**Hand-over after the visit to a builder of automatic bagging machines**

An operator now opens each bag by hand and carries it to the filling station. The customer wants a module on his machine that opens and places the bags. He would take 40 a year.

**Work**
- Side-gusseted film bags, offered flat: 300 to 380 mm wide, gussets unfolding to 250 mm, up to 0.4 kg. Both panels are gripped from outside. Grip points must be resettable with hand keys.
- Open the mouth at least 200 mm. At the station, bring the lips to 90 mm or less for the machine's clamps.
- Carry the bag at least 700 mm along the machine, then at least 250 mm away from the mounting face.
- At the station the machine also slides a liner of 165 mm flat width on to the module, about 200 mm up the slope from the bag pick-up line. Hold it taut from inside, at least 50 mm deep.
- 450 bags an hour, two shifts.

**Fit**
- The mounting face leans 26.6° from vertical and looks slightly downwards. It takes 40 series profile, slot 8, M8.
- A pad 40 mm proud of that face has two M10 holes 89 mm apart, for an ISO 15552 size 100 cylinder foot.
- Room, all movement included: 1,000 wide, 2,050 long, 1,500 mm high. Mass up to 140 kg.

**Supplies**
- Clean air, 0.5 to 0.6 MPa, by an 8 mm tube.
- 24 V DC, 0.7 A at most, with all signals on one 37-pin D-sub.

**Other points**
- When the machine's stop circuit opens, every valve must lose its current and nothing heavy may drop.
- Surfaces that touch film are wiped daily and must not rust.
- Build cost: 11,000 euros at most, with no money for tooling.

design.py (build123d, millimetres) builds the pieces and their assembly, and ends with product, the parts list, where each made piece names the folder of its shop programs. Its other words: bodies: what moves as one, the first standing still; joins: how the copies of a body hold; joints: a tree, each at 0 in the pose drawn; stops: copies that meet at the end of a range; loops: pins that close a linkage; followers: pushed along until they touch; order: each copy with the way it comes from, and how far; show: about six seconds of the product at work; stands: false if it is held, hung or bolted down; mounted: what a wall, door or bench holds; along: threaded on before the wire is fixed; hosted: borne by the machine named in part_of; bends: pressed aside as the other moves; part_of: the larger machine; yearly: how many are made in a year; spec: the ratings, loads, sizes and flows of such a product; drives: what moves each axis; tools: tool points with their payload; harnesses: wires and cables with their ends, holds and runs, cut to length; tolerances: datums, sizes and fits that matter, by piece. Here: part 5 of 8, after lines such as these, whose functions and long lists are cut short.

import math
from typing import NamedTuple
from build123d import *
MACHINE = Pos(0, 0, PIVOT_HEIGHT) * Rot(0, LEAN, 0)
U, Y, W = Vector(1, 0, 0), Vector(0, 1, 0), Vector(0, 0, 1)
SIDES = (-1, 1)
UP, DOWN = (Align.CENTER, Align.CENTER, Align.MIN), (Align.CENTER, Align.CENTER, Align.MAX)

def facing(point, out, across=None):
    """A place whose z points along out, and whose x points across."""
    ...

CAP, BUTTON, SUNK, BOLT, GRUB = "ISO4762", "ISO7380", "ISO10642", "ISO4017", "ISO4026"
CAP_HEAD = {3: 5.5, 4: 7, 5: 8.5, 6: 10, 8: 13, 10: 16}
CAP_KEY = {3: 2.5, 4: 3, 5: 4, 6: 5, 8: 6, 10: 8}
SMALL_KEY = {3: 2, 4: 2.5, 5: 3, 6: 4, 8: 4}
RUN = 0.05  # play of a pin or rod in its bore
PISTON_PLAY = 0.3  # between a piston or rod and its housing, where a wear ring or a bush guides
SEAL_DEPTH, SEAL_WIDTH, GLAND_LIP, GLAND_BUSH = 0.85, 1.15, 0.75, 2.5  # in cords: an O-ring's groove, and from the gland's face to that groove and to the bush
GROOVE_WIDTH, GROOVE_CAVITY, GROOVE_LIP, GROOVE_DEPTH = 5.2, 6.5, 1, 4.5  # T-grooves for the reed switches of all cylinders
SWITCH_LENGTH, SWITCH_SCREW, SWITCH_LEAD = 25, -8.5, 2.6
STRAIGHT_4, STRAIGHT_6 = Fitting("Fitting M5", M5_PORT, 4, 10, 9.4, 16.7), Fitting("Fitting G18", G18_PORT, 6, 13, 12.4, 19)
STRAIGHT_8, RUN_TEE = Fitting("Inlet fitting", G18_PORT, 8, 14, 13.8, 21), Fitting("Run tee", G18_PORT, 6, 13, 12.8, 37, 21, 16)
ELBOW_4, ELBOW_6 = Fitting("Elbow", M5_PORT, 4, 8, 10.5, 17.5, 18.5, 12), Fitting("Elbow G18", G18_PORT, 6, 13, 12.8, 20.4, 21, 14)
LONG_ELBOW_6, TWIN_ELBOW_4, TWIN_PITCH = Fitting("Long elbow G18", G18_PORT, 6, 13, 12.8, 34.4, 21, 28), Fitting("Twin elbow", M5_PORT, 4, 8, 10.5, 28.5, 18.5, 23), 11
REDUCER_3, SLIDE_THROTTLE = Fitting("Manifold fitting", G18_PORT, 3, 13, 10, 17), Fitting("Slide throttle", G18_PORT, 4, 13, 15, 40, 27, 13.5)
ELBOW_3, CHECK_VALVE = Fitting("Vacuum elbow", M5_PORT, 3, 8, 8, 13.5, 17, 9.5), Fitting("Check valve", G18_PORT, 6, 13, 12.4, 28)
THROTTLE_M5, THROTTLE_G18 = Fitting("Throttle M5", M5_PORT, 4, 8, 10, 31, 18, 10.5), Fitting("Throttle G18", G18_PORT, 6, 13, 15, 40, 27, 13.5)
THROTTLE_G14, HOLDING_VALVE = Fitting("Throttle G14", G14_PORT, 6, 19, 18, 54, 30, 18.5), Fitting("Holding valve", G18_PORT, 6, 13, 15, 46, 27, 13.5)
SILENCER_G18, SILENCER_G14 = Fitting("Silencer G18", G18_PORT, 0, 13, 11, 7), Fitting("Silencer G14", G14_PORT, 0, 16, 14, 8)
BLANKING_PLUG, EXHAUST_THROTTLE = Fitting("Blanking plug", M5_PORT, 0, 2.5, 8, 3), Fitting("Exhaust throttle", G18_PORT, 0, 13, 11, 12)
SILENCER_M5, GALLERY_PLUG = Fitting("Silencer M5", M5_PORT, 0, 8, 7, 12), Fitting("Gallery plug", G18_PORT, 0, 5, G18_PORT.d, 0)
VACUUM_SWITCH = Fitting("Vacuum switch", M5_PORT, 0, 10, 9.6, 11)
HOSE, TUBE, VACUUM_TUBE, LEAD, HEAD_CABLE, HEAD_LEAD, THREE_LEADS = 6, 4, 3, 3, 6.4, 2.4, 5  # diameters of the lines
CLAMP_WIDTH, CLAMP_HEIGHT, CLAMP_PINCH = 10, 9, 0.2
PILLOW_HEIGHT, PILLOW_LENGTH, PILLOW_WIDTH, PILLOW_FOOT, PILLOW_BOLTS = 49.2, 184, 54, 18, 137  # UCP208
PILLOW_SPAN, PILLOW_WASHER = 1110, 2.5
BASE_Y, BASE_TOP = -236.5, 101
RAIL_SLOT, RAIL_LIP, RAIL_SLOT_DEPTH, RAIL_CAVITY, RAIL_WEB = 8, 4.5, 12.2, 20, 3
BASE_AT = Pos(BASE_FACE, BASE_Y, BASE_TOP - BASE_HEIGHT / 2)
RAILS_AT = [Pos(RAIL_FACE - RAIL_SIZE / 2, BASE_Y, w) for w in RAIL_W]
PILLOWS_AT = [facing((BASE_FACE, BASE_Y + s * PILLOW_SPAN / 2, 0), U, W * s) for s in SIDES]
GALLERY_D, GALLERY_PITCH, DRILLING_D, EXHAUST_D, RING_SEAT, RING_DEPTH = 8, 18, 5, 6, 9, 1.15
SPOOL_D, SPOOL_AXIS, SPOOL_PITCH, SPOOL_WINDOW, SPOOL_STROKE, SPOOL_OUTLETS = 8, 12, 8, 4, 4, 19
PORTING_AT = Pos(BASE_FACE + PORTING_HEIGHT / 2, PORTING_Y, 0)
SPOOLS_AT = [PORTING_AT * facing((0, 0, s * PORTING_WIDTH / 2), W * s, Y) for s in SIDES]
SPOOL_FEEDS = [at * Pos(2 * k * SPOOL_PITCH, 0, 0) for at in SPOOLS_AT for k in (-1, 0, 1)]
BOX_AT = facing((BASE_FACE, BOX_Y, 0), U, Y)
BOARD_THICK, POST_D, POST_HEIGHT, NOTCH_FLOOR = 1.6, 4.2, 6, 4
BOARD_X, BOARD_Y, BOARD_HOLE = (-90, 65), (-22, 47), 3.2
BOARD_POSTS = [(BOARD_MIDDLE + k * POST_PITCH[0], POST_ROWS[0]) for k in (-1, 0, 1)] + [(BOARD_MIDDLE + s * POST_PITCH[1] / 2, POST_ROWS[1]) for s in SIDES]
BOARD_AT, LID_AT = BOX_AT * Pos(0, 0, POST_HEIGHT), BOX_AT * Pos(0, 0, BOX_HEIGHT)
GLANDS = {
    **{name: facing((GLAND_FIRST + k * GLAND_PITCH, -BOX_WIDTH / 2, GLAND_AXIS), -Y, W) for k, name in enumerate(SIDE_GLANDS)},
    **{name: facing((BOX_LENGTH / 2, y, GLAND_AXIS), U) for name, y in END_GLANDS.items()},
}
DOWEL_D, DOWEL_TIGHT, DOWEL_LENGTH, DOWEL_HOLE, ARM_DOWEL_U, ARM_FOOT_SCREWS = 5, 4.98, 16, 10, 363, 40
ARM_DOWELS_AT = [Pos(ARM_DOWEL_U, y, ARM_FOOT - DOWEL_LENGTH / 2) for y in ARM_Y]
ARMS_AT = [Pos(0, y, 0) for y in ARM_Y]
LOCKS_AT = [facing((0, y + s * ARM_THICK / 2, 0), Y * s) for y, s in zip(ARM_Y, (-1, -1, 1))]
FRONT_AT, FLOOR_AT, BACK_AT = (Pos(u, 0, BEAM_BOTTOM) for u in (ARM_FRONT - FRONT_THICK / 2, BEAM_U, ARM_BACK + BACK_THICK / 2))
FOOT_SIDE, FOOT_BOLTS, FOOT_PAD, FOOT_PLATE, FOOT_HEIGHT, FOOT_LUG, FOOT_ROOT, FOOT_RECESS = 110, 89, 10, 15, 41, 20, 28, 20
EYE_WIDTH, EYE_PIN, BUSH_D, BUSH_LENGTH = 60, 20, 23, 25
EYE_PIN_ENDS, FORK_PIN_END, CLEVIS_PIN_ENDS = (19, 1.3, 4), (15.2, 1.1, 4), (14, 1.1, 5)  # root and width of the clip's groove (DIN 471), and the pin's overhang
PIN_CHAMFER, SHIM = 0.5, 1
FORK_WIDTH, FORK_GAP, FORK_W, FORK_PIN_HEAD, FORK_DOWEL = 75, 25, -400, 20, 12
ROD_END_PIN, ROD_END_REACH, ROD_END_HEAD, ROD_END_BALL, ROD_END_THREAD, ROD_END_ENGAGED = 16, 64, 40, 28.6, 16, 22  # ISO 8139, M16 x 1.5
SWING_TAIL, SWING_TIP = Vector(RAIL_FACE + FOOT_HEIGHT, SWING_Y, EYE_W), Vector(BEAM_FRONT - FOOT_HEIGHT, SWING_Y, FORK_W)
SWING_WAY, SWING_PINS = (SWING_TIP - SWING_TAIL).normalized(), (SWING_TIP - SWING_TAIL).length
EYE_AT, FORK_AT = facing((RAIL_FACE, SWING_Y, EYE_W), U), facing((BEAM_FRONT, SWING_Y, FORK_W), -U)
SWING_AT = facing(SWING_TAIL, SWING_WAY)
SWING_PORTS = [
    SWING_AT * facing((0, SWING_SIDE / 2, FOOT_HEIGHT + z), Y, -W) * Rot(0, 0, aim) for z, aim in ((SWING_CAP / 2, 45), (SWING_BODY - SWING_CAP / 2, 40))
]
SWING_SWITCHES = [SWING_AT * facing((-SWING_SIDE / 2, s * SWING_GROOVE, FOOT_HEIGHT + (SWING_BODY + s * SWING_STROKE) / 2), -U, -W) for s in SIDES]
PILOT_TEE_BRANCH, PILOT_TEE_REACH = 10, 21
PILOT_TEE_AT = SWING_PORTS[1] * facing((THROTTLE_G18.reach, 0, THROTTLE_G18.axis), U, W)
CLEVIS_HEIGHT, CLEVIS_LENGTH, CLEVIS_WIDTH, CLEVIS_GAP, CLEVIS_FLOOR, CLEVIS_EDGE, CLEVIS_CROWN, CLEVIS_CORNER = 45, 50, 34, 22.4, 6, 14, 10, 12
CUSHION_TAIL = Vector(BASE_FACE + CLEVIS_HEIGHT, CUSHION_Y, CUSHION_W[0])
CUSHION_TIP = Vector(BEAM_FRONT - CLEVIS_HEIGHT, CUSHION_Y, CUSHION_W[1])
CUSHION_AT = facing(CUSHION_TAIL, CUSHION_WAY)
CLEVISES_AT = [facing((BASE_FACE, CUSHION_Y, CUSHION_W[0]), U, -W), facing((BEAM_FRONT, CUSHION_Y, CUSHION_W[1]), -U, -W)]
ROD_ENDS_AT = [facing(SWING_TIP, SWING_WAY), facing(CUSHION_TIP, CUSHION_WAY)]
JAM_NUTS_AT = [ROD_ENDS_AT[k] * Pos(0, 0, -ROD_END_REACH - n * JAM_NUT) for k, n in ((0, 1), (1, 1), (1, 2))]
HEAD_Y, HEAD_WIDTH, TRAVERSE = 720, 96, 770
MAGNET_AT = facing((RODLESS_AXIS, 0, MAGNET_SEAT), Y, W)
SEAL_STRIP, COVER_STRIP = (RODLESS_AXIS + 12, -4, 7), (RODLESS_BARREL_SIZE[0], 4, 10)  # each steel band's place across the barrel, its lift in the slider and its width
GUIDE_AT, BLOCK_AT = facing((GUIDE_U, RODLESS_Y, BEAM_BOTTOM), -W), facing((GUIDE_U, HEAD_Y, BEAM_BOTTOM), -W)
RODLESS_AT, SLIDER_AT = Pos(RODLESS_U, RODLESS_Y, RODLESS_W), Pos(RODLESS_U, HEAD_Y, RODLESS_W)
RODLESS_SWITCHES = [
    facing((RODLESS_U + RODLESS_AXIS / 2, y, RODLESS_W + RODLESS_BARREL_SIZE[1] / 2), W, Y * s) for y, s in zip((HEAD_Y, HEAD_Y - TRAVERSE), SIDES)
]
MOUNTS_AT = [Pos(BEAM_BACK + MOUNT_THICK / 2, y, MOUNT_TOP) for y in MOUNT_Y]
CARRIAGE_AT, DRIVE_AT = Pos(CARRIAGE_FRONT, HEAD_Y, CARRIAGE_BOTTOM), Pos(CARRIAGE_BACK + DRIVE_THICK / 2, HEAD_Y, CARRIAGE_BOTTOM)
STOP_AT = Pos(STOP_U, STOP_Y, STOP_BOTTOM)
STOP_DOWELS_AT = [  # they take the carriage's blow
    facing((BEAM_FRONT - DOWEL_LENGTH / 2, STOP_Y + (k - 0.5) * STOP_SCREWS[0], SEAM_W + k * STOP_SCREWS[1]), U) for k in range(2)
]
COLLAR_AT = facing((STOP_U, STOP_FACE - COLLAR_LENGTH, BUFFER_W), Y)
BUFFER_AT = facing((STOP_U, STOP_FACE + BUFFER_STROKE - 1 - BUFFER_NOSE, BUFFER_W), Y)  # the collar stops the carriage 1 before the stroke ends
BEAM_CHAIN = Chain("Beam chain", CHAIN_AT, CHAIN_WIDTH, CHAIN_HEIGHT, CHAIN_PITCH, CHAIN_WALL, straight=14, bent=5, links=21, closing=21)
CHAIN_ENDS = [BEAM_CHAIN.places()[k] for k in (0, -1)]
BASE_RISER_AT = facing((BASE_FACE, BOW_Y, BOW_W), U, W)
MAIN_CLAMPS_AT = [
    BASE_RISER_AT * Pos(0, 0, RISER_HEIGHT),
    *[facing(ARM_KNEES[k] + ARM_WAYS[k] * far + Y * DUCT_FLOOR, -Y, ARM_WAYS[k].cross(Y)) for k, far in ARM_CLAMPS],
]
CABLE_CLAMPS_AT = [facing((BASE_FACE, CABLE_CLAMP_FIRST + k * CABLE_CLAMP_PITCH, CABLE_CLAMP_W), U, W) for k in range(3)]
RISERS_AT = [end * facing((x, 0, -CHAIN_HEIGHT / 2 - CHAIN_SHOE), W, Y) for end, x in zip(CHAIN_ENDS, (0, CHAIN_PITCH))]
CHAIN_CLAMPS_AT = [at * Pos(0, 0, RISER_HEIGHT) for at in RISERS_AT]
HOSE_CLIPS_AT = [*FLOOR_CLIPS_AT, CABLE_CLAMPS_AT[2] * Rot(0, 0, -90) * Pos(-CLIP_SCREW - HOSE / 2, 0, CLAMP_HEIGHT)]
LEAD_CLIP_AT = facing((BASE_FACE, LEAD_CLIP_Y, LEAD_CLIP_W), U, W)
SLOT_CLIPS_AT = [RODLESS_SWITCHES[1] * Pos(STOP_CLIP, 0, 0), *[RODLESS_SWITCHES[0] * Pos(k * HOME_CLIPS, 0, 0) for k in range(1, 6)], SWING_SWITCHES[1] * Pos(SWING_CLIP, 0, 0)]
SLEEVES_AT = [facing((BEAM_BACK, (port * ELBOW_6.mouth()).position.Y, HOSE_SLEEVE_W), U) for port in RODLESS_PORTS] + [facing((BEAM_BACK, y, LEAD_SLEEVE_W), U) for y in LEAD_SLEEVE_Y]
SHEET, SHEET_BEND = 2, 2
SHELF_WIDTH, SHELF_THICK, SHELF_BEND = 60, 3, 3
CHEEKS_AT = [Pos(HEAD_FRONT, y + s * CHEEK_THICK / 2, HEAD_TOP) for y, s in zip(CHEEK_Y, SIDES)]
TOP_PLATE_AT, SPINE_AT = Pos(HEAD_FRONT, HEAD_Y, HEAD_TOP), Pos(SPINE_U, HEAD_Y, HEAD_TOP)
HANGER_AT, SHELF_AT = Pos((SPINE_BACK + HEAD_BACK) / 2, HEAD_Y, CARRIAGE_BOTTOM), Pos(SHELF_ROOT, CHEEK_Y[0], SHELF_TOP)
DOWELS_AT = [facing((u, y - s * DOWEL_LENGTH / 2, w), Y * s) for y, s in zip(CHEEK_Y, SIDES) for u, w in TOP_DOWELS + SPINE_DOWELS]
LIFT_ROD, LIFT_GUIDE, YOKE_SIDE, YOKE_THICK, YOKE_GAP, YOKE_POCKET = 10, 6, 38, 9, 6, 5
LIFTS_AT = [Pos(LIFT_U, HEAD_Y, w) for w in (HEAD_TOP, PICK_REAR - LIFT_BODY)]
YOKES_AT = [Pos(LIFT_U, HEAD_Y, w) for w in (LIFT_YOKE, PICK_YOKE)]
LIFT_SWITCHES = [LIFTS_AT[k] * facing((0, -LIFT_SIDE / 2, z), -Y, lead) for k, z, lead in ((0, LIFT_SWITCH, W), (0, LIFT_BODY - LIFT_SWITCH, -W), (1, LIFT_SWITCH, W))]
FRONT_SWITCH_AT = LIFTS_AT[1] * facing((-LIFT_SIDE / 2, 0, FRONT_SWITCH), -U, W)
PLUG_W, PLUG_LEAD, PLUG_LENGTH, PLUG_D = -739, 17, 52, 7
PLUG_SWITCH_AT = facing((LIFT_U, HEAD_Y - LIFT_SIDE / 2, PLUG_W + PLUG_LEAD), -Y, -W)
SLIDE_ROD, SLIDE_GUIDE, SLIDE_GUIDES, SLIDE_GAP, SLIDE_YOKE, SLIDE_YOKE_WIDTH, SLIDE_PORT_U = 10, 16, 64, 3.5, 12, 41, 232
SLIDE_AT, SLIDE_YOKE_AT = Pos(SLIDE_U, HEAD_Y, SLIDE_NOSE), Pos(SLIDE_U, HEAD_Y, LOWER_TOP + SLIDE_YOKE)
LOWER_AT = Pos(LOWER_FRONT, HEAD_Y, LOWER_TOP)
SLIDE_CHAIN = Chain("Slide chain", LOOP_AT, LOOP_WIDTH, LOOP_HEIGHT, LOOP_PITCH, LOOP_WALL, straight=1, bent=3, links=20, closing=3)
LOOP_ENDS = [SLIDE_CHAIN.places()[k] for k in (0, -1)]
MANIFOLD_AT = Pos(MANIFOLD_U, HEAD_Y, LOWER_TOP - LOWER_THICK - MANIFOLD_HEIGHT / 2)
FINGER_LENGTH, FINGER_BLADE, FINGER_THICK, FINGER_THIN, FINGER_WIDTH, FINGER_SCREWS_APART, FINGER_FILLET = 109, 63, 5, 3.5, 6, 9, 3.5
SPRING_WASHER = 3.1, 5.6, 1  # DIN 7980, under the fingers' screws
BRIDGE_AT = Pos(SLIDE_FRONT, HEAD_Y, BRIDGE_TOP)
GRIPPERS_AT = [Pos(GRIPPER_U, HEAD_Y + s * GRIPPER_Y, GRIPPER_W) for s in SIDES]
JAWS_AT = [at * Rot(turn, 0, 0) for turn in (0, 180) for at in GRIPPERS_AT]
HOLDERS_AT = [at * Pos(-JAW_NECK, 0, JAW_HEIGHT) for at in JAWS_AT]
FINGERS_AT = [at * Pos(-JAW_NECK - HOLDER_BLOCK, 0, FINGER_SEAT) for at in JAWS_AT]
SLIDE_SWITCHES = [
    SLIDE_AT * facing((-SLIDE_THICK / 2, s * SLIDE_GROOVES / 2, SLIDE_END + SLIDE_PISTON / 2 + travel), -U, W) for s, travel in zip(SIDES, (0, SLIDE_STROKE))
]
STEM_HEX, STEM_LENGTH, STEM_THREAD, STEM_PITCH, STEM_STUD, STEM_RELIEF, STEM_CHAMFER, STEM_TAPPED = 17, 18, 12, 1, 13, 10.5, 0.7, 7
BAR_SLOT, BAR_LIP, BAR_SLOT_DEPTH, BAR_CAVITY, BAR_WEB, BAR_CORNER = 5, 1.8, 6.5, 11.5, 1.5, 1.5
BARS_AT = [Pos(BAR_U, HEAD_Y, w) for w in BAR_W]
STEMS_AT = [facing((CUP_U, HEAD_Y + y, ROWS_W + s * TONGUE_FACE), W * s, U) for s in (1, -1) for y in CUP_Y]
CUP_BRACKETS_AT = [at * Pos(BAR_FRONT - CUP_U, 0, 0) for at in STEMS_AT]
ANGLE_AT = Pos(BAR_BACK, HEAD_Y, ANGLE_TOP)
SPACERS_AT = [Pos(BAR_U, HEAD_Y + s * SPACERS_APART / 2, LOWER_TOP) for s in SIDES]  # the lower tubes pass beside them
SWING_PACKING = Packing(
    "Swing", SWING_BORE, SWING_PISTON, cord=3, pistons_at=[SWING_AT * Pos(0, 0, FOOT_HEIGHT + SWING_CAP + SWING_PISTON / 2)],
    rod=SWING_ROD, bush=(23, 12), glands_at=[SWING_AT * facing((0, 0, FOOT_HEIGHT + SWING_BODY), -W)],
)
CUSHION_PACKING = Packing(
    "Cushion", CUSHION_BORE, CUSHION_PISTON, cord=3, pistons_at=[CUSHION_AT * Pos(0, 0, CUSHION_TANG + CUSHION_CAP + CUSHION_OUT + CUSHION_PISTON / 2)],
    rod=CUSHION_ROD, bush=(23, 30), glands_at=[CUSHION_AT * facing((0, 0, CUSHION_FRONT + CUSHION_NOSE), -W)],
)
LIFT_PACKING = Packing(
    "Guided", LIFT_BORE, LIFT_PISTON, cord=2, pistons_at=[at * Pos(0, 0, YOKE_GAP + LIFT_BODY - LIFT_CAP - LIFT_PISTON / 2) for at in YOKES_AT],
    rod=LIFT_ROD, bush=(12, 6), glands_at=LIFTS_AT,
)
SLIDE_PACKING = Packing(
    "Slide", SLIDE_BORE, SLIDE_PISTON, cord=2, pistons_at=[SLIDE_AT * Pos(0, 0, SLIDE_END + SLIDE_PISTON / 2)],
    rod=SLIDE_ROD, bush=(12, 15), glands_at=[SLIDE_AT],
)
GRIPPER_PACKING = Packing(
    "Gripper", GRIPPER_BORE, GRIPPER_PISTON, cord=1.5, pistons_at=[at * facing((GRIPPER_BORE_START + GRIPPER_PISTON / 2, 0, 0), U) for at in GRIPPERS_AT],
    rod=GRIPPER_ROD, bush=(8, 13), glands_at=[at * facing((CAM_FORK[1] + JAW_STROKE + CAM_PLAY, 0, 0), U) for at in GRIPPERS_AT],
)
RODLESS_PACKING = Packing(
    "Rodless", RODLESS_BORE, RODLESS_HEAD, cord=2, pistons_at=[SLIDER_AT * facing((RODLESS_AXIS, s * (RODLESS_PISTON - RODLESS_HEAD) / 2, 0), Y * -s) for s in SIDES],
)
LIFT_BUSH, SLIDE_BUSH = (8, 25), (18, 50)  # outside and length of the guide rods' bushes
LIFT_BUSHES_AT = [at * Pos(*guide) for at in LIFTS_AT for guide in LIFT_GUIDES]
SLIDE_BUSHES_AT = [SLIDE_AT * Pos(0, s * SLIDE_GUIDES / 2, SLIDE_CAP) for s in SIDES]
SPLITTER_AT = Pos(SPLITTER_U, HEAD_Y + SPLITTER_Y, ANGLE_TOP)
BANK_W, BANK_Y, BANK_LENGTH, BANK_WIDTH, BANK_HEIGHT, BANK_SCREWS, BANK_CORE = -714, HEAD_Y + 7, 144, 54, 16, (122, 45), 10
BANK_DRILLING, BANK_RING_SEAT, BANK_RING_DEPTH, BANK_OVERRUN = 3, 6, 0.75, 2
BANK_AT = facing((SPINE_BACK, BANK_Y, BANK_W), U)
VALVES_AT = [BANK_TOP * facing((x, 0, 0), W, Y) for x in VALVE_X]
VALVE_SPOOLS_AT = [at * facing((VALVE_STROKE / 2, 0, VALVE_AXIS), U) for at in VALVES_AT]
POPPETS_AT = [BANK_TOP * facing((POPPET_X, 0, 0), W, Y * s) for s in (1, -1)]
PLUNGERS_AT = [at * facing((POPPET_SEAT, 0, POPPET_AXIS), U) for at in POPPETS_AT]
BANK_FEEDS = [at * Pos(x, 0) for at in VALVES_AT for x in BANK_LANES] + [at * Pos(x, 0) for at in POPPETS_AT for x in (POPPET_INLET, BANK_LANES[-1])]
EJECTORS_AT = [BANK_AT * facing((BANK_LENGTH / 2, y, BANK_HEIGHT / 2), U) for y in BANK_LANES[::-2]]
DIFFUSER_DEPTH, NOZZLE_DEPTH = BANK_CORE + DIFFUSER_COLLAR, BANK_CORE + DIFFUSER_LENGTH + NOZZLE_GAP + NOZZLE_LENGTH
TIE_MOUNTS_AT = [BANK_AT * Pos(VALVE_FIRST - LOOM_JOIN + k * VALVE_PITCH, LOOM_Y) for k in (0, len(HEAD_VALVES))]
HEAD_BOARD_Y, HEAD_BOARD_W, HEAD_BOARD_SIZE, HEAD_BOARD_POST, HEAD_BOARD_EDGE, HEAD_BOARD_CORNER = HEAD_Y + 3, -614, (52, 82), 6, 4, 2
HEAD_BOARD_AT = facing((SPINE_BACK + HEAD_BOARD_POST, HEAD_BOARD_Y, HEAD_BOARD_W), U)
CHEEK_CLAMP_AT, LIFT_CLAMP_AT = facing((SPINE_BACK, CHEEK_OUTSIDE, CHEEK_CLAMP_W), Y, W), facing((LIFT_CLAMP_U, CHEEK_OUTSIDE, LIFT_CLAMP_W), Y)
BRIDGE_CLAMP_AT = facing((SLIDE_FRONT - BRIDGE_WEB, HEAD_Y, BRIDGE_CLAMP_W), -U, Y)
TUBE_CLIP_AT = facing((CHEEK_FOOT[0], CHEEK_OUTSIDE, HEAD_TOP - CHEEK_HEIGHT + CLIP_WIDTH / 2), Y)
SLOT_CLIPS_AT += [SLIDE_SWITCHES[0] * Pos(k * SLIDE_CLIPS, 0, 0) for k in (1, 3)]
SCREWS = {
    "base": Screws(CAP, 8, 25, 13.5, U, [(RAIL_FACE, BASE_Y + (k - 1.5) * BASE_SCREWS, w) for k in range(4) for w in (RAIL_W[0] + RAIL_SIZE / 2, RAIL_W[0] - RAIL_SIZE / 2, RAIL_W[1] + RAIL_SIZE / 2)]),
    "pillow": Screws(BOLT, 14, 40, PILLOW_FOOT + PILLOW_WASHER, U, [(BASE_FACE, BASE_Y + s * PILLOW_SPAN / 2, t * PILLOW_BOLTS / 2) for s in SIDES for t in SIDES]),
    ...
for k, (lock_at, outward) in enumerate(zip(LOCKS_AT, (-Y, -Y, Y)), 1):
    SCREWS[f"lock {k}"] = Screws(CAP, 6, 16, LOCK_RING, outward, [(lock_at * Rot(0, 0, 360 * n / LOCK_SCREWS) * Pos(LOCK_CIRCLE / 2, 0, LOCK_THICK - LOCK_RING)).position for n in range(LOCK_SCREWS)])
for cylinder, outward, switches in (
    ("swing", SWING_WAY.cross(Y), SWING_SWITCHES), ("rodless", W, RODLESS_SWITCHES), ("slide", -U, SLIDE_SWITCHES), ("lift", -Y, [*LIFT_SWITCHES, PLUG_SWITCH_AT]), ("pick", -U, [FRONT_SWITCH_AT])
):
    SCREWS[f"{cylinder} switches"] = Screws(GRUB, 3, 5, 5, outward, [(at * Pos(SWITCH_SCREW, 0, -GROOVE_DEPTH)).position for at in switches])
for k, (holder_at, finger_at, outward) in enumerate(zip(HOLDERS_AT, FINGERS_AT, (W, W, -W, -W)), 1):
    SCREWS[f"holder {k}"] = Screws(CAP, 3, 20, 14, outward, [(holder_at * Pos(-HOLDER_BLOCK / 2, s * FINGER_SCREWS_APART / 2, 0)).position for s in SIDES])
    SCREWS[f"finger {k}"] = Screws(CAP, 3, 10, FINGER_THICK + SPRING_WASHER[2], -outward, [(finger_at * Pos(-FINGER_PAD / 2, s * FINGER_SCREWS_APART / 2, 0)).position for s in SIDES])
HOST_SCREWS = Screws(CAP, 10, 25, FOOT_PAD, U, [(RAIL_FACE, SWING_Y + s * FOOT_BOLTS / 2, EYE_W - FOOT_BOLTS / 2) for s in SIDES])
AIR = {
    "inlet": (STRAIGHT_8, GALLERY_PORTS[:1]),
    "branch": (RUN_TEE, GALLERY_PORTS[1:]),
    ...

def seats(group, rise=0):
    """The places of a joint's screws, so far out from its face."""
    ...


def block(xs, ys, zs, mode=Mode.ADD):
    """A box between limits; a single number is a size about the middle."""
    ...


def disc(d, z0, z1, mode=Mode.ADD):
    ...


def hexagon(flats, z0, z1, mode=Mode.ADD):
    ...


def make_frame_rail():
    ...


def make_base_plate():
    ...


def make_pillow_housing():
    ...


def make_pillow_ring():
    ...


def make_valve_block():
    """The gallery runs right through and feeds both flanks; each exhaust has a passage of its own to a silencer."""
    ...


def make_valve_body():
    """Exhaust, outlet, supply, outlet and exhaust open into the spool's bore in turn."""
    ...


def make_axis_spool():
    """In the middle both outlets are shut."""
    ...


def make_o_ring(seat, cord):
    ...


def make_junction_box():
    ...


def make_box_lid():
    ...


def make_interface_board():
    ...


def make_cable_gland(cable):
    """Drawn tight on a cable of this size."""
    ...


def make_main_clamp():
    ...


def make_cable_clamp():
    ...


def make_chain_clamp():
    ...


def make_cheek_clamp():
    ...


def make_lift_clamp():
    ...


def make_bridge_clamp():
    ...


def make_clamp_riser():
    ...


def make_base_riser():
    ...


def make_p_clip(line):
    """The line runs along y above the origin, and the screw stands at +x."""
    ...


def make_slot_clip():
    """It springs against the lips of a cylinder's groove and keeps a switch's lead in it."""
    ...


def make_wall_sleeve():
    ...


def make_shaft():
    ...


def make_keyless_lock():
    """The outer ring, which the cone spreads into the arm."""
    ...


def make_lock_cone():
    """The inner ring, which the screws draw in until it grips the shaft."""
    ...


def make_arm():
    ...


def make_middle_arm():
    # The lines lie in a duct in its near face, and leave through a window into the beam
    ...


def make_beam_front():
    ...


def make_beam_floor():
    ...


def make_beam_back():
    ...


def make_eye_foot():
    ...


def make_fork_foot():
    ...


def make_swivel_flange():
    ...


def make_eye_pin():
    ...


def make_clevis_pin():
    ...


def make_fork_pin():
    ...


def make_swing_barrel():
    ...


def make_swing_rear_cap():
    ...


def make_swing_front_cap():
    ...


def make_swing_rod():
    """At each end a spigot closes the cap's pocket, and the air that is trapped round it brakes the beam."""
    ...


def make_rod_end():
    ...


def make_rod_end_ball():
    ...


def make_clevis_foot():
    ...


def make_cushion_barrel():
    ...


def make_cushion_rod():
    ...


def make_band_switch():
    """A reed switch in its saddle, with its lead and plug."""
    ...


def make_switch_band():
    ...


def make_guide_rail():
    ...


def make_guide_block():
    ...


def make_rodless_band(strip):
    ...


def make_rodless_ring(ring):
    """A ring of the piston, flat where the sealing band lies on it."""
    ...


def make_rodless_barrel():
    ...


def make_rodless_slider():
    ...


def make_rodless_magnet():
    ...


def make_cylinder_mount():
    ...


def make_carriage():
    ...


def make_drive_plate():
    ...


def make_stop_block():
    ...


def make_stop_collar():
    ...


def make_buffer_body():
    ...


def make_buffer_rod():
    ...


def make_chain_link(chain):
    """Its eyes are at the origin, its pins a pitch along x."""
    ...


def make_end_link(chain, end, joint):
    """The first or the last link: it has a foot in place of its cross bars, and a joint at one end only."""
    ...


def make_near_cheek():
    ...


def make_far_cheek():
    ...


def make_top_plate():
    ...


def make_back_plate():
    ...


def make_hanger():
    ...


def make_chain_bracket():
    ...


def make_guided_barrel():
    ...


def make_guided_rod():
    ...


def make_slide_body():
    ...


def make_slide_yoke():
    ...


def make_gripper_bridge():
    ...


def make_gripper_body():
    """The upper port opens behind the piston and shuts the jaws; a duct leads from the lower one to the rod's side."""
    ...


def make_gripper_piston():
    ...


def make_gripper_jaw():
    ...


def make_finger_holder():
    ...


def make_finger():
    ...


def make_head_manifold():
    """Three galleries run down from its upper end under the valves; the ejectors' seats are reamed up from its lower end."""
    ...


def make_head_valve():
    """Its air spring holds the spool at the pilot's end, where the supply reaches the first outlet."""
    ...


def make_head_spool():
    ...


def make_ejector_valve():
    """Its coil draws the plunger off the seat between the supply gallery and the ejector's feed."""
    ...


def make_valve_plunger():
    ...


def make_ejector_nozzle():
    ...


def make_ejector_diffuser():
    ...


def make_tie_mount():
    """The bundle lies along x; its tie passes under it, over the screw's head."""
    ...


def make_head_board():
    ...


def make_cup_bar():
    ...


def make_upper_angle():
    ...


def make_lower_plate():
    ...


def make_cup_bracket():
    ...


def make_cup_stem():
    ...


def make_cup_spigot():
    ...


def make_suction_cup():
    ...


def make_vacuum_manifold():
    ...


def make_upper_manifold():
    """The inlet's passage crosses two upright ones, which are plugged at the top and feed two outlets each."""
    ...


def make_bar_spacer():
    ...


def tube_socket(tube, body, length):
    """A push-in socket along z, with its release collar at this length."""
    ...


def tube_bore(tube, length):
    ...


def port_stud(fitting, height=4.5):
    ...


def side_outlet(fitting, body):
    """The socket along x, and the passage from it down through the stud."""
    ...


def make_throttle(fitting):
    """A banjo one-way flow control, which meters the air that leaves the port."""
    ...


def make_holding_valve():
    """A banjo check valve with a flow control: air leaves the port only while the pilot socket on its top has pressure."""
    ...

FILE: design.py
def make_pilot_tee():
    """Its stem is pushed into the front throttle; the branch along x opens the holding valve."""
    with BuildPart() as tee:
        disc(HOSE + 0.1, -12, 3)
        with Locations((0, 0, 3)):
            tube_socket(HOSE, ELBOW_6.body, PILOT_TEE_BRANCH + PILOT_TEE_REACH - 3)
        with Locations(facing((0, 0, PILOT_TEE_BRANCH), U)):
            tube_socket(TUBE, STRAIGHT_4.body, PILOT_TEE_REACH)
            tube_bore(TUBE, PILOT_TEE_REACH)
        with Locations((0, 0, -12)):
            tube_bore(HOSE, PILOT_TEE_BRANCH + PILOT_TEE_REACH + 12)
    return tee.part


def make_push_in(fitting):
    with BuildPart() as straight:
        port_stud(fitting)
        tube_socket(fitting.tube, fitting.body, fitting.height)
        if fitting.reach:
            side_outlet(fitting, fitting.body - 0.5)
        with Locations((0, 0, -fitting.port.depth)):
            tube_bore(fitting.tube, fitting.height + fitting.port.depth)
    return straight.part


def make_elbow(fitting):
    with BuildPart() as elbow:
        port_stud(fitting, 4)
        disc(fitting.body, 4, fitting.height)
        fillet(elbow.edges().group_by(Axis.Z)[-1], 3)
        side_outlet(fitting, fitting.body - 0.5)
    return elbow.part


def make_twin_elbow(fitting):
    with BuildPart() as elbow:
        add(make_elbow(fitting))
        side_outlet(fitting._replace(axis=fitting.axis - TWIN_PITCH), fitting.body - 0.5)
        disc(0.75 * fitting.tube, 0, fitting.axis, Mode.SUBTRACT)
    return elbow.part


def make_blanking_plug(fitting):
    with BuildPart() as plug:
        disc(fitting.port.d, -fitting.port.depth, 0)
        disc(fitting.body, 0, fitting.height)
        hexagon(fitting.flats, 0.5, fitting.height, Mode.SUBTRACT)
    return plug.part


def make_gallery_plug(fitting):
    with BuildPart() as plug:
        disc(fitting.port.d, -fitting.port.depth, 0)
        hexagon(fitting.flats, 2 - fitting.port.depth, 0, Mode.SUBTRACT)
    return plug.part


def make_vacuum_switch(fitting):
    with BuildPart() as switch:
        port_stud(fitting, 4)
        disc(fitting.body, 4, fitting.height)
        chamfer(switch.edges().group_by(Axis.Z)[-1], 1)
        disc(1.5, -fitting.port.depth, 4, Mode.SUBTRACT)  # up to its sensing chip
    return switch.part


def make_silencer(fitting):
    with BuildPart() as silencer:
        port_stud(fitting, 4)
        disc(fitting.body, 4, fitting.height)  # porous bronze
        chamfer(silencer.edges().group_by(Axis.Z)[-1], 1)
        disc(0.6 * fitting.port.d, -fitting.port.depth, fitting.height - 2, Mode.SUBTRACT)
    return silencer.part


def make_exhaust_throttle(fitting):
    """A silencer whose needle sets the traverse's speed, and is locked by a nut."""
    with BuildPart() as throttle:
        add(make_silencer(fitting))
        disc(4, 0, fitting.height + 9)
        hexagon(7, fitting.height, fitting.height + 2.2)
        block(1, 4, (fitting.height + 7.5, fitting.height + 9), Mode.SUBTRACT)
    return throttle.part


def make_reed_switch():
    with BuildPart() as switch:
        block(SWITCH_LENGTH, GROOVE_WIDTH - 0.2, (-GROOVE_LIP, 1.5))
        block(SWITCH_LENGTH, GROOVE_CAVITY - 0.2, (0.3 - GROOVE_DEPTH, -GROOVE_LIP))
        with Locations((SWITCH_SCREW, 0)):
            Hole(1.5)  # M3; its set screw lifts the switch against the groove's lips
    return switch.part


def make_plug_switch():
    with BuildPart() as switch:
        add(make_reed_switch())
        with Locations(facing((0, 0, 0), U)):
            disc(2.6, 0, PLUG_LEAD)
        with Locations(facing((PLUG_LEAD, 0, PLUG_D / 2 + 0.1), Y)):
            disc(PLUG_D - 0.6, -4, PLUG_LENGTH - 4)
            disc(PLUG_D, 12, 29)
            disc(PLUG_D, 34, PLUG_LENGTH - 8)
    return switch.part

def make_screw(standard, d, length):
    with BuildPart() as screw:
        disc(d, -length, 0)
        chamfer(screw.edges().group_by(Axis.Z)[0], min(0.12 * d, 0.6))
        if standard == CAP:
            disc(CAP_HEAD[d], 0, d)
            chamfer(screw.edges().group_by(Axis.Z)[-1], 0.08 * d)
            hexagon(CAP_KEY[d], 0.45 * d, d, Mode.SUBTRACT)
        elif standard == BUTTON:
            with BuildSketch(Plane.XZ):
                with BuildLine():
                    Polyline((0.39 * d, 0.55 * d), (0, 0.55 * d), (0, 0), (0.95 * d, 0), (0.95 * d, 0.08 * d))
                    RadiusArc((0.39 * d, 0.55 * d), (0.95 * d, 0.08 * d), 1.2 * d)
                make_face()
            revolve(axis=Axis.Z)
            hexagon(SMALL_KEY[d], 0.15 * d, 0.55 * d, Mode.SUBTRACT)
        elif standard == SUNK:
            Cone(d / 2, 1.12 * d, 0.62 * d, align=DOWN)
            hexagon(SMALL_KEY[d], -0.44 * d, 0, Mode.SUBTRACT)
        elif standard == BOLT:
            hexagon(1.5 * d, 0, 0.63 * d)
        else:
            hexagon(SMALL_KEY[d], -0.4 * d, 0, Mode.SUBTRACT)
    return screw.part


def make_thin_nut(d):
    flats = max(1.5 * d, 7)
    with BuildPart() as nut:
        hexagon(flats, 0, d / 2)
        with BuildSketch(Plane.XZ):
            Polygon((d / 2, 0), (0.49 * flats, 0), (0.6 * flats, 0.11 * d), (0.6 * flats, 0.39 * d), (0.49 * flats, d / 2), (d / 2, d / 2), align=None)
        revolve(axis=Axis.Z, mode=Mode.INTERSECT)
    return nut.part


def make_slot_nut(d, length, end, width, thick, edge, neck, rib):
    half = [(width / 2 - thick + edge, -thick), (width / 2, -edge), (width / 2, 0), (neck / 2, 0), (neck / 2, rib)]
    with BuildPart() as nut:
        with BuildSketch(Plane.YZ.offset(-end)):
            Polygon(*half, *[(-y, z) for y, z in reversed(half)], align=None)
        extrude(amount=length)
        Hole(d / 2)
    return nut.part


def make_ring(bore, outside, height):
    with BuildPart() as ring:
        disc(outside, 0, height)
        Hole(bore / 2)
    return ring.part


def make_spring_washer():
    """Drawn pressed flat."""
    _, outside, thick = SPRING_WASHER
    with BuildPart() as washer:
        add(make_ring(*SPRING_WASHER))
        block((0, outside), 0.3, (0, thick), Mode.SUBTRACT)
    return washer.part


def groove_ring(outside, cord):
    """An O-ring in the middle of a groove that begins at z = 0."""
    with BuildPart() as ring:
        with Locations((0, 0, SEAL_WIDTH * cord / 2)):
            Torus((outside - cord) / 2, cord / 2)
    return ring.part


def make_piston_seal(packing):
    return groove_ring(packing.bore, packing.cord)


def make_piston_magnet(packing):
    return make_ring(packing.bore - 2 * SEAL_DEPTH * packing.cord, packing.bore - 2 * PISTON_PLAY, SEAL_WIDTH * packing.cord)


def make_wear_ring(packing):
    return make_ring(packing.bore - 2 * SEAL_DEPTH * packing.cord, packing.bore - RUN, SEAL_WIDTH * packing.cord)


def make_rod_seal(packing):
    return groove_ring(packing.rod + 2 * packing.cord, packing.cord)


def make_bush(rod, outside, length):
    return make_ring(rod + RUN, outside, length)


def make_dowel():
    with BuildPart() as dowel:
        disc(DOWEL_D, 0, DOWEL_LENGTH)
        chamfer(dowel.edges().filter_by(GeomType.CIRCLE), 0.5)
    return dowel.part


def make_circlip(groove, thick, width, lug):
    with BuildPart() as clip:
        with BuildSketch():
            with Locations((0, 0.2 * width)):
                Circle(groove / 2 + 0.8 * width)
            Rectangle(3 * lug, groove, align=(Align.CENTER, Align.MAX))
            Circle(groove / 2 + lug, mode=Mode.INTERSECT)
            Circle(groove / 2, mode=Mode.SUBTRACT)
            Rectangle(0.9 * lug, groove, align=(Align.CENTER, Align.MAX), mode=Mode.SUBTRACT)
            with Locations((0, -groove / 2 - 0.3 * lug)), GridLocations(1.9 * lug, 1, 2, 1):
                Circle(lug / 4, mode=Mode.SUBTRACT)
        extrude(amount=thick)
    return clip.part


def make_pin_clip():
    with BuildPart() as clip:
        with BuildSketch():
            RectangleRounded(28, 28, 2)
            Circle(7, mode=Mode.SUBTRACT)
            Rectangle(28, 12.8, align=(Align.MIN, Align.CENTER), mode=Mode.SUBTRACT)
        extrude(amount=1)
        block((-15, -14), 24, (0, 6))
        block((-15, -10), 24, (5, 6))  # the folded grip
    return clip.part


# ======== Assembly


def copies(piece, places, shift=Location()):
    return [MACHINE * place * shift * piece for place in places]


def screws_of(standard, d, length):
    """Every screw of one size, joint by joint."""
    return copies(make_screw(standard, d, length), [seat for group in SCREWS.values() if group[:3] == (standard, d, length) for seat in seats(group, group.grip)])


def fittings_of(fitting, make):
    """Every fitting of one kind, port by port."""
    return copies(make(fitting), [place for kind, places in AIR.values() if kind == fitting for place in places])


def piston_rings(packing, make, lane):
    return copies(make(packing), packing.lanes(lane))


def rod_seals(packing):
    return copies(make_rod_seal(packing), packing.glands_at, Pos(0, 0, GLAND_LIP * packing.cord))


def rod_bushes(packing):
    return copies(make_bush(packing.rod, *packing.bush), packing.glands_at, Pos(0, 0, GLAND_BUSH * packing.cord))


def slot_nut_seats(lip, middle, *joints):
    """Nuts under the slot's lips, their long ends towards the profile's middle."""
    groups = [SCREWS[joint] for joint in joints]
    return [facing(Vector(point) - group.out * lip, group.out, Y if point[1] < middle else -Y) for group in groups for point in group.points]


if __name__ == "__main__":
    arm, clevis, valve, spool = make_arm(), make_clevis_foot(), make_valve_body(), make_axis_spool()
    assembly = Compound(children=[
        *copies(make_frame_rail(), RAILS_AT),  # Frame rail
        MACHINE * BASE_AT * make_base_plate(),  # Base plate-1
        *copies(make_slot_nut(8, 22, 8, 13.5, 6.4, 4, 7.8, 1.2), slot_nut_seats(RAIL_LIP, BASE_Y, "base", "eye to rail")),  # Rail nut
        *copies(make_pillow_housing(), PILLOWS_AT),  # Pillow block
        *copies(make_pillow_ring(), PILLOWS_AT),  # Pillow block ring
        *copies(make_ring(15, 28, PILLOW_WASHER), seats(SCREWS["pillow"], PILLOW_FOOT)),  # Washer M14
        MACHINE * PORTING_AT * make_valve_block(),  # Valve block-1
        *copies(make_o_ring(RING_SEAT, 1.5), SPOOL_FEEDS, Pos(0, 0, -RING_DEPTH / 2)),  # Port ring
        MACHINE * SPOOLS_AT[0] * valve,  # Swing valve-1
        MACHINE * SPOOLS_AT[0] * facing((0, 0, SPOOL_AXIS), U) * spool,  # Swing spool-1
        MACHINE * SPOOLS_AT[1] * valve,  # Traverse valve-1
        MACHINE * SPOOLS_AT[1] * facing((0, 0, SPOOL_AXIS), U) * spool,  # Traverse spool-1
        MACHINE * BOX_AT * make_junction_box(),  # Junction box-1
        *copies(make_ring(3, POST_D, POST_HEIGHT), [BOX_AT * Pos(*post) for post in BOARD_POSTS]),  # Board post
        MACHINE * BOARD_AT * make_interface_board(),  # Interface board-1
        MACHINE * LID_AT * make_box_lid(),  # Box lid-1
        *copies(make_cable_gland(LEAD), [BOX_AT * at for name, at in GLANDS.items() if name != "head cable"]),  # Lead gland
        MACHINE * BOX_AT * GLANDS["head cable"] * make_cable_gland(HEAD_CABLE),  # Cable gland-1
        *copies(make_main_clamp(), MAIN_CLAMPS_AT),  # Main clamp
        *copies(make_cable_clamp(), CABLE_CLAMPS_AT),  # Cable clamp
        *copies(make_clamp_riser(), RISERS_AT),  # Clamp riser
        MACHINE * BASE_RISER_AT * make_base_riser(),  # Base riser-1
        *copies(make_chain_clamp(), CHAIN_CLAMPS_AT),  # Chain clamp
        *copies(make_p_clip(HOSE), HOSE_CLIPS_AT),  # Hose clip
        MACHINE * LEAD_CLIP_AT * make_p_clip(LEAD),  # Lead clip-1
        *copies(make_slot_clip(), SLOT_CLIPS_AT),  # Slot clip
        *copies(make_wall_sleeve(), SLEEVES_AT),  # Wall sleeve
        MACHINE * facing((0, 0, 0), Y) * make_shaft(),  # Shaft-1
        *copies(make_keyless_lock(), LOCKS_AT),  # Keyless lock
        *copies(make_lock_cone(), LOCKS_AT),  # Lock cone
        MACHINE * ARMS_AT[0] * arm,  # Near arm-1
        MACHINE * ARMS_AT[1] * make_middle_arm(),  # Middle arm-1
        MACHINE * ARMS_AT[2] * arm,  # Far arm-1
        MACHINE * FRONT_AT * make_beam_front(),  # Beam front-1
        MACHINE * FLOOR_AT * make_beam_floor(),  # Beam floor-1
        MACHINE * BACK_AT * make_beam_back(),  # Beam back-1
        MACHINE * EYE_AT * make_eye_foot(),  # Eye foot-1
        *copies(make_ring(EYE_PIN, BUSH_D, BUSH_LENGTH), [facing(SWING_TAIL, Y * s) for s in SIDES], Pos(0, 0, EYE_WIDTH / 2 - BUSH_LENGTH - 0.5)),  # Eye bush
        MACHINE * facing(SWING_TAIL + SWING_WAY * FOOT_HEIGHT, -SWING_WAY) * make_swivel_flange(),  # Swivel flange-1
        MACHINE * facing(SWING_TAIL, Y) * make_eye_pin(),  # Eye pin-1
        *copies(make_ring(EYE_PIN, 28, SHIM), [facing(SWING_TAIL, Y * s) for s in SIDES], Pos(0, 0, FOOT_SIDE / 2)),  # Shim ring
        *copies(make_circlip(EYE_PIN_ENDS[0], 1.2, 2.6, 4), [facing(SWING_TAIL, Y * s) for s in SIDES], Pos(0, 0, FOOT_SIDE / 2 + SHIM)),  # Circlip 20
        MACHINE * SWING_AT * make_swing_barrel(),  # Swing cylinder-1
        MACHINE * SWING_AT * make_swing_rear_cap(),  # Swing rear cap-1
        MACHINE * SWING_AT * make_swing_front_cap(),  # Swing front cap-1
        MACHINE * SWING_AT * make_swing_rod(),  # Swing rod-1
        *piston_rings(SWING_PACKING, make_piston_seal, -1),  # Swing piston seal
        *piston_rings(SWING_PACKING, make_piston_magnet, 0),  # Swing magnet
        *piston_rings(SWING_PACKING, make_wear_ring, 1),  # Swing wear ring
        *rod_seals(SWING_PACKING),  # Swing rod seal
        *rod_bushes(SWING_PACKING),  # Swing rod bush
        *copies(make_rod_end(), ROD_ENDS_AT),  # Rod end
        *copies(make_rod_end_ball(), ROD_ENDS_AT),  # Rod end ball
        *copies(make_thin_nut(ROD_END_THREAD), JAM_NUTS_AT),  # Jam nut
        MACHINE * FORK_AT * make_fork_foot(),  # Fork foot-1
        MACHINE * facing(SWING_TIP, Y) * make_fork_pin(),  # Fork pin-1
        MACHINE * facing(SWING_TIP + Y * (FORK_WIDTH / 2), Y) * make_circlip(FORK_PIN_END[0], 1, 2.2, 3.7),  # Circlip 16-1
        MACHINE * CLEVISES_AT[0] * clevis,  # Base clevis-1
        MACHINE * CLEVISES_AT[1] * clevis,  # Beam clevis-1
        *copies(make_clevis_pin(), [facing(pin, Y) for pin in (CUSHION_TAIL, CUSHION_TIP)]),  # Clevis pin
        *copies(make_pin_clip(), [facing(pin, Y * s, up) for pin, up in ((CUSHION_TAIL, U), (CUSHION_TIP, -U)) for s in SIDES], Pos(0, 0, CLEVIS_WIDTH / 2)),  # Pin clip
        MACHINE * CUSHION_AT * make_cushion_barrel(),  # Cushion cylinder-1
        MACHINE * CUSHION_AT * make_cushion_rod(),  # Cushion rod-1
        *piston_rings(CUSHION_PACKING, make_piston_seal, -1),  # Cushion piston seal
        *piston_rings(CUSHION_PACKING, make_piston_magnet, 0),  # Cushion magnet
        *piston_rings(CUSHION_PACKING, make_wear_ring, 1),  # Cushion wear ring
        *rod_seals(CUSHION_PACKING),  # Cushion rod seal
        *rod_bushes(CUSHION_PACKING),  # Cushion rod bush
        MACHINE * CUSHION_AT * make_band_switch(),  # Band switch-1
        MACHINE * CUSHION_AT * make_switch_band(),  # Switch band-1
        MACHINE * GUIDE_AT * make_guide_rail(),  # Guide rail-1
        MACHINE * BLOCK_AT * make_guide_block(),  # Guide block-1
        MACHINE * RODLESS_AT * make_rodless_barrel(),  # Rodless cylinder-1
        MACHINE * SLIDER_AT * make_rodless_slider(),  # Rodless slider-1
        *copies(make_rodless_ring(make_piston_seal(RODLESS_PACKING)), RODLESS_PACKING.lanes(-1)),  # Rodless piston seal
        *copies(make_rodless_ring(make_wear_ring(RODLESS_PACKING)), RODLESS_PACKING.lanes(1)),  # Rodless wear ring
        MACHINE * SLIDER_AT * MAGNET_AT * make_rodless_magnet(),  # Rodless magnet-1
        MACHINE * SLIDER_AT * make_rodless_band(SEAL_STRIP),  # Sealing band-1
        MACHINE * SLIDER_AT * make_rodless_band(COVER_STRIP),  # Cover band-1
        *copies(make_cylinder_mount(), MOUNTS_AT),  # Cylinder mount
        MACHINE * STOP_AT * make_stop_block(),  # Stop block-1
        MACHINE * COLLAR_AT * make_stop_collar(),  # Stop collar-1
        MACHINE * BUFFER_AT * make_buffer_body(),  # Shock absorber-1
        MACHINE * BUFFER_AT * make_buffer_rod(),  # Shock absorber rod-1
        *copies(make_chain_link(BEAM_CHAIN), BEAM_CHAIN.places()[1:-1]),  # Beam chain link
        MACHINE * CHAIN_ENDS[0] * make_end_link(BEAM_CHAIN, 0, "chain"),  # Beam chain anchor-1
        MACHINE * CHAIN_ENDS[1] * make_end_link(BEAM_CHAIN, -1, "chain end"),  # Beam chain end-1
        *copies(make_thin_nut(4), [*seats(SCREWS["chain end"], -SHELF_THICK - 2), CHAIN_CLAMPS_AT[1] * Pos(0, 0, CLAMP_HEIGHT)]),  # Chain nut
        MACHINE * CARRIAGE_AT * make_carriage(),  # Carriage-1
        MACHINE * DRIVE_AT * make_drive_plate(),  # Drive plate-1
        MACHINE * HANGER_AT * make_hanger(),  # Hanger-1
        MACHINE * SPINE_AT * make_back_plate(),  # Back plate-1
        MACHINE * TOP_PLATE_AT * make_top_plate(),  # Top plate-1
        MACHINE * CHEEKS_AT[0] * make_near_cheek(),  # Near cheek-1
        MACHINE * CHEEKS_AT[1] * make_far_cheek(),  # Far cheek-1
        *copies(make_dowel(), [*DOWELS_AT, facing(SWING_TIP + Vector(FORK_DOWEL, -FORK_WIDTH / 2 - 4, 0), Y), *ARM_DOWELS_AT, *STOP_DOWELS_AT]),  # Dowel
        MACHINE * SHELF_AT * make_chain_bracket(),  # Chain bracket-1
        *copies(make_guided_barrel(), LIFTS_AT),  # Guided cylinder
        *copies(make_guided_rod(), YOKES_AT),  # Guided rod
        *piston_rings(LIFT_PACKING, make_piston_seal, -1),  # Guided piston seal
        *piston_rings(LIFT_PACKING, make_piston_magnet, 0),  # Guided magnet
        *piston_rings(LIFT_PACKING, make_wear_ring, 1),  # Guided wear ring
        *rod_seals(LIFT_PACKING),  # Guided rod seal
        *rod_bushes(LIFT_PACKING),  # Guided rod bush
        *copies(make_bush(LIFT_GUIDE, *LIFT_BUSH), LIFT_BUSHES_AT),  # Guided yoke bush
        MACHINE * SLIDE_AT * make_slide_body(),  # Slide cylinder-1
        MACHINE * SLIDE_YOKE_AT * make_slide_yoke(),  # Slide yoke-1
        *piston_rings(SLIDE_PACKING, make_piston_seal, -1),  # Slide piston seal
        *piston_rings(SLIDE_PACKING, make_piston_magnet, 0),  # Slide magnet
        *piston_rings(SLIDE_PACKING, make_wear_ring, 1),  # Slide wear ring
        *rod_seals(SLIDE_PACKING),  # Slide rod seal
        *rod_bushes(SLIDE_PACKING),  # Slide rod bush
        *copies(make_bush(SLIDE_GUIDE, *SLIDE_BUSH), SLIDE_BUSHES_AT),  # Slide yoke bush
        *copies(make_chain_link(SLIDE_CHAIN), SLIDE_CHAIN.places()[1:-1]),  # Slide chain link
        MACHINE * LOOP_ENDS[0] * make_end_link(SLIDE_CHAIN, 0, "loop"),  # Slide chain anchor-1
        MACHINE * LOOP_ENDS[1] * make_end_link(SLIDE_CHAIN, -1, "loop end"),  # Slide chain end-1
        MACHINE * BRIDGE_AT * make_gripper_bridge(),  # Gripper bridge-1
        *copies(make_gripper_body(), GRIPPERS_AT),  # Gripper
        *copies(make_gripper_piston(), GRIPPERS_AT),  # Gripper piston
        *piston_rings(GRIPPER_PACKING, make_piston_seal, -1),  # Gripper piston seal
        *piston_rings(GRIPPER_PACKING, make_piston_magnet, 0),  # Gripper magnet
        *piston_rings(GRIPPER_PACKING, make_wear_ring, 1),  # Gripper wear ring
        *rod_seals(GRIPPER_PACKING),  # Gripper rod seal
        *rod_bushes(GRIPPER_PACKING),  # Gripper rod bush
        *copies(make_gripper_jaw(), JAWS_AT),  # Gripper jaw
        *copies(make_finger_holder(), HOLDERS_AT),  # Finger holder
        *copies(make_finger(), FINGERS_AT),  # Finger
        *copies(make_spring_washer(), [seat for k in range(1, 5) for seat in seats(SCREWS[f"finger {k}"], FINGER_THICK)]),  # Spring washer
        MACHINE * BANK_AT * make_head_manifold(),  # Head manifold-1
        *copies(make_o_ring(BANK_RING_SEAT, 1), BANK_FEEDS, Pos(0, 0, -BANK_RING_DEPTH / 2)),  # Valve ring
        *copies(make_head_valve(), VALVES_AT),  # Head valve
        *copies(make_head_spool(), VALVE_SPOOLS_AT),  # Head spool
        *copies(make_ejector_valve(), POPPETS_AT),  # Ejector valve
        *copies(make_valve_plunger(), PLUNGERS_AT),  # Valve plunger
        *copies(make_ejector_nozzle(), EJECTORS_AT, Pos(0, 0, -NOZZLE_DEPTH)),  # Ejector nozzle
        *copies(make_ejector_diffuser(), EJECTORS_AT, facing((0, 0, -BANK_CORE), -W)),  # Ejector diffuser
        *copies(make_tie_mount(), TIE_MOUNTS_AT),  # Tie mount
        MACHINE * HEAD_BOARD_AT * make_head_board(),  # Head board-1
        *copies(make_ring(BOARD_HOLE, 6, HEAD_BOARD_POST), seats(SCREWS["head board"])),  # Board spacer
        MACHINE * CHEEK_CLAMP_AT * make_cheek_clamp(),  # Cheek clamp-1
        MACHINE * LIFT_CLAMP_AT * make_lift_clamp(),  # Lift clamp-1
        MACHINE * BRIDGE_CLAMP_AT * make_bridge_clamp(),  # Bridge clamp-1
        MACHINE * TUBE_CLIP_AT * make_p_clip(VACUUM_TUBE),  # Tube clip-1
        MACHINE * SPLITTER_AT * make_upper_manifold(),  # Upper manifold-1
        MACHINE * ANGLE_AT * make_upper_angle(),  # Upper angle-1
        MACHINE * LOWER_AT * make_lower_plate(),  # Lower plate-1
        MACHINE * MANIFOLD_AT * make_vacuum_manifold(),  # Vacuum manifold-1
        *copies(make_bar_spacer(), SPACERS_AT),  # Bar spacer
        *copies(make_cup_bar(), BARS_AT),  # Cup bar
        *copies(make_slot_nut(4, 11.5, 4, 8, 3.7, 2.4, 4.8, 0.8), slot_nut_seats(BAR_LIP, HEAD_Y, "upper bar", "upper cups", "lower bar", "lower cups")),  # Bar nut
        *copies(make_cup_bracket(), CUP_BRACKETS_AT),  # Cup bracket
        *copies(make_cup_stem(), STEMS_AT),  # Cup stem
        *copies(make_thin_nut(STEM_THREAD), STEMS_AT, Pos(0, 0, SHEET)),  # Stem nut
        *copies(make_cup_spigot(), STEMS_AT, Pos(0, 0, -STEM_LENGTH)),  # Cup spigot
        *copies(make_suction_cup(), STEMS_AT, Pos(0, 0, -STEM_LENGTH)),  # Suction cup
        *fittings_of(ELBOW_4, make_elbow),  # Elbow
        *fittings_of(ELBOW_3, make_elbow),  # Vacuum elbow
        *fittings_of(ELBOW_6, make_elbow),  # Elbow G18
        *fittings_of(LONG_ELBOW_6, make_elbow),  # Long elbow G18

        *fittings_of(TWIN_ELBOW_4, make_twin_elbow),  # Twin elbow
        *fittings_of(BLANKING_PLUG, make_blanking_plug),  # Blanking plug
        *fittings_of(GALLERY_PLUG, make_gallery_plug),  # Gallery plug
        *fittings_of(VACUUM_SWITCH, make_vacuum_switch),  # Vacuum switch
        *fittings_of(CHECK_VALVE, make_push_in),  # Check valve
        *fittings_of(REDUCER_3, make_push_in),  # Manifold fitting
        *fittings_of(SLIDE_THROTTLE, make_throttle),  # Slide throttle
        *fittings_of(THROTTLE_M5, make_throttle),  # Throttle M5
        *fittings_of(THROTTLE_G18, make_throttle),  # Throttle G18
        *fittings_of(THROTTLE_G14, make_throttle),  # Throttle G14
        *fittings_of(STRAIGHT_4, make_push_in),  # Fitting M5
        *fittings_of(STRAIGHT_6, make_push_in),  # Fitting G18
        *fittings_of(STRAIGHT_8, make_push_in),  # Inlet fitting
        *fittings_of(RUN_TEE, make_push_in),  # Run tee
        *fittings_of(SILENCER_M5, make_silencer),  # Silencer M5
        *fittings_of(SILENCER_G18, make_silencer),  # Silencer G18
        *fittings_of(SILENCER_G14, make_silencer),  # Silencer G14
        *fittings_of(EXHAUST_THROTTLE, make_exhaust_throttle),  # Exhaust throttle
        MACHINE * SWING_PORTS[0] * make_holding_valve(),  # Holding valve-1
        MACHINE * PILOT_TEE_AT * make_pilot_tee(),  # Pilot tee-1
        *copies(make_reed_switch(), [*SWING_SWITCHES, *RODLESS_SWITCHES, *SLIDE_SWITCHES, *LIFT_SWITCHES, FRONT_SWITCH_AT]),  # Reed switch
        MACHINE * PLUG_SWITCH_AT * make_plug_switch(),  # Plug switch-1
        *copies(make_screw(*HOST_SCREWS[:3]), seats(HOST_SCREWS, HOST_SCREWS.grip)),  # Host screw
        *screws_of(CAP, 3, 10),  # Cap screw M3x10
        *screws_of(CAP, 3, 16),  # Cap screw M3x16
        *screws_of(CAP, 3, 20),  # Cap screw M3x20
        *screws_of(CAP, 3, 35),  # Cap screw M3x35
        *screws_of(CAP, 4, 25),  # Cap screw M4x25
        *screws_of(CAP, 4, 30),  # Cap screw M4x30
        *screws_of(CAP, 5, 10),  # Cap screw M5x10
        *screws_of(CAP, 5, 16),  # Cap screw M5x16
        *screws_of(CAP, 5, 20),  # Cap screw M5x20
        *screws_of(CAP, 6, 16),  # Cap screw M6x16
        *screws_of(CAP, 6, 20),  # Cap screw M6x20
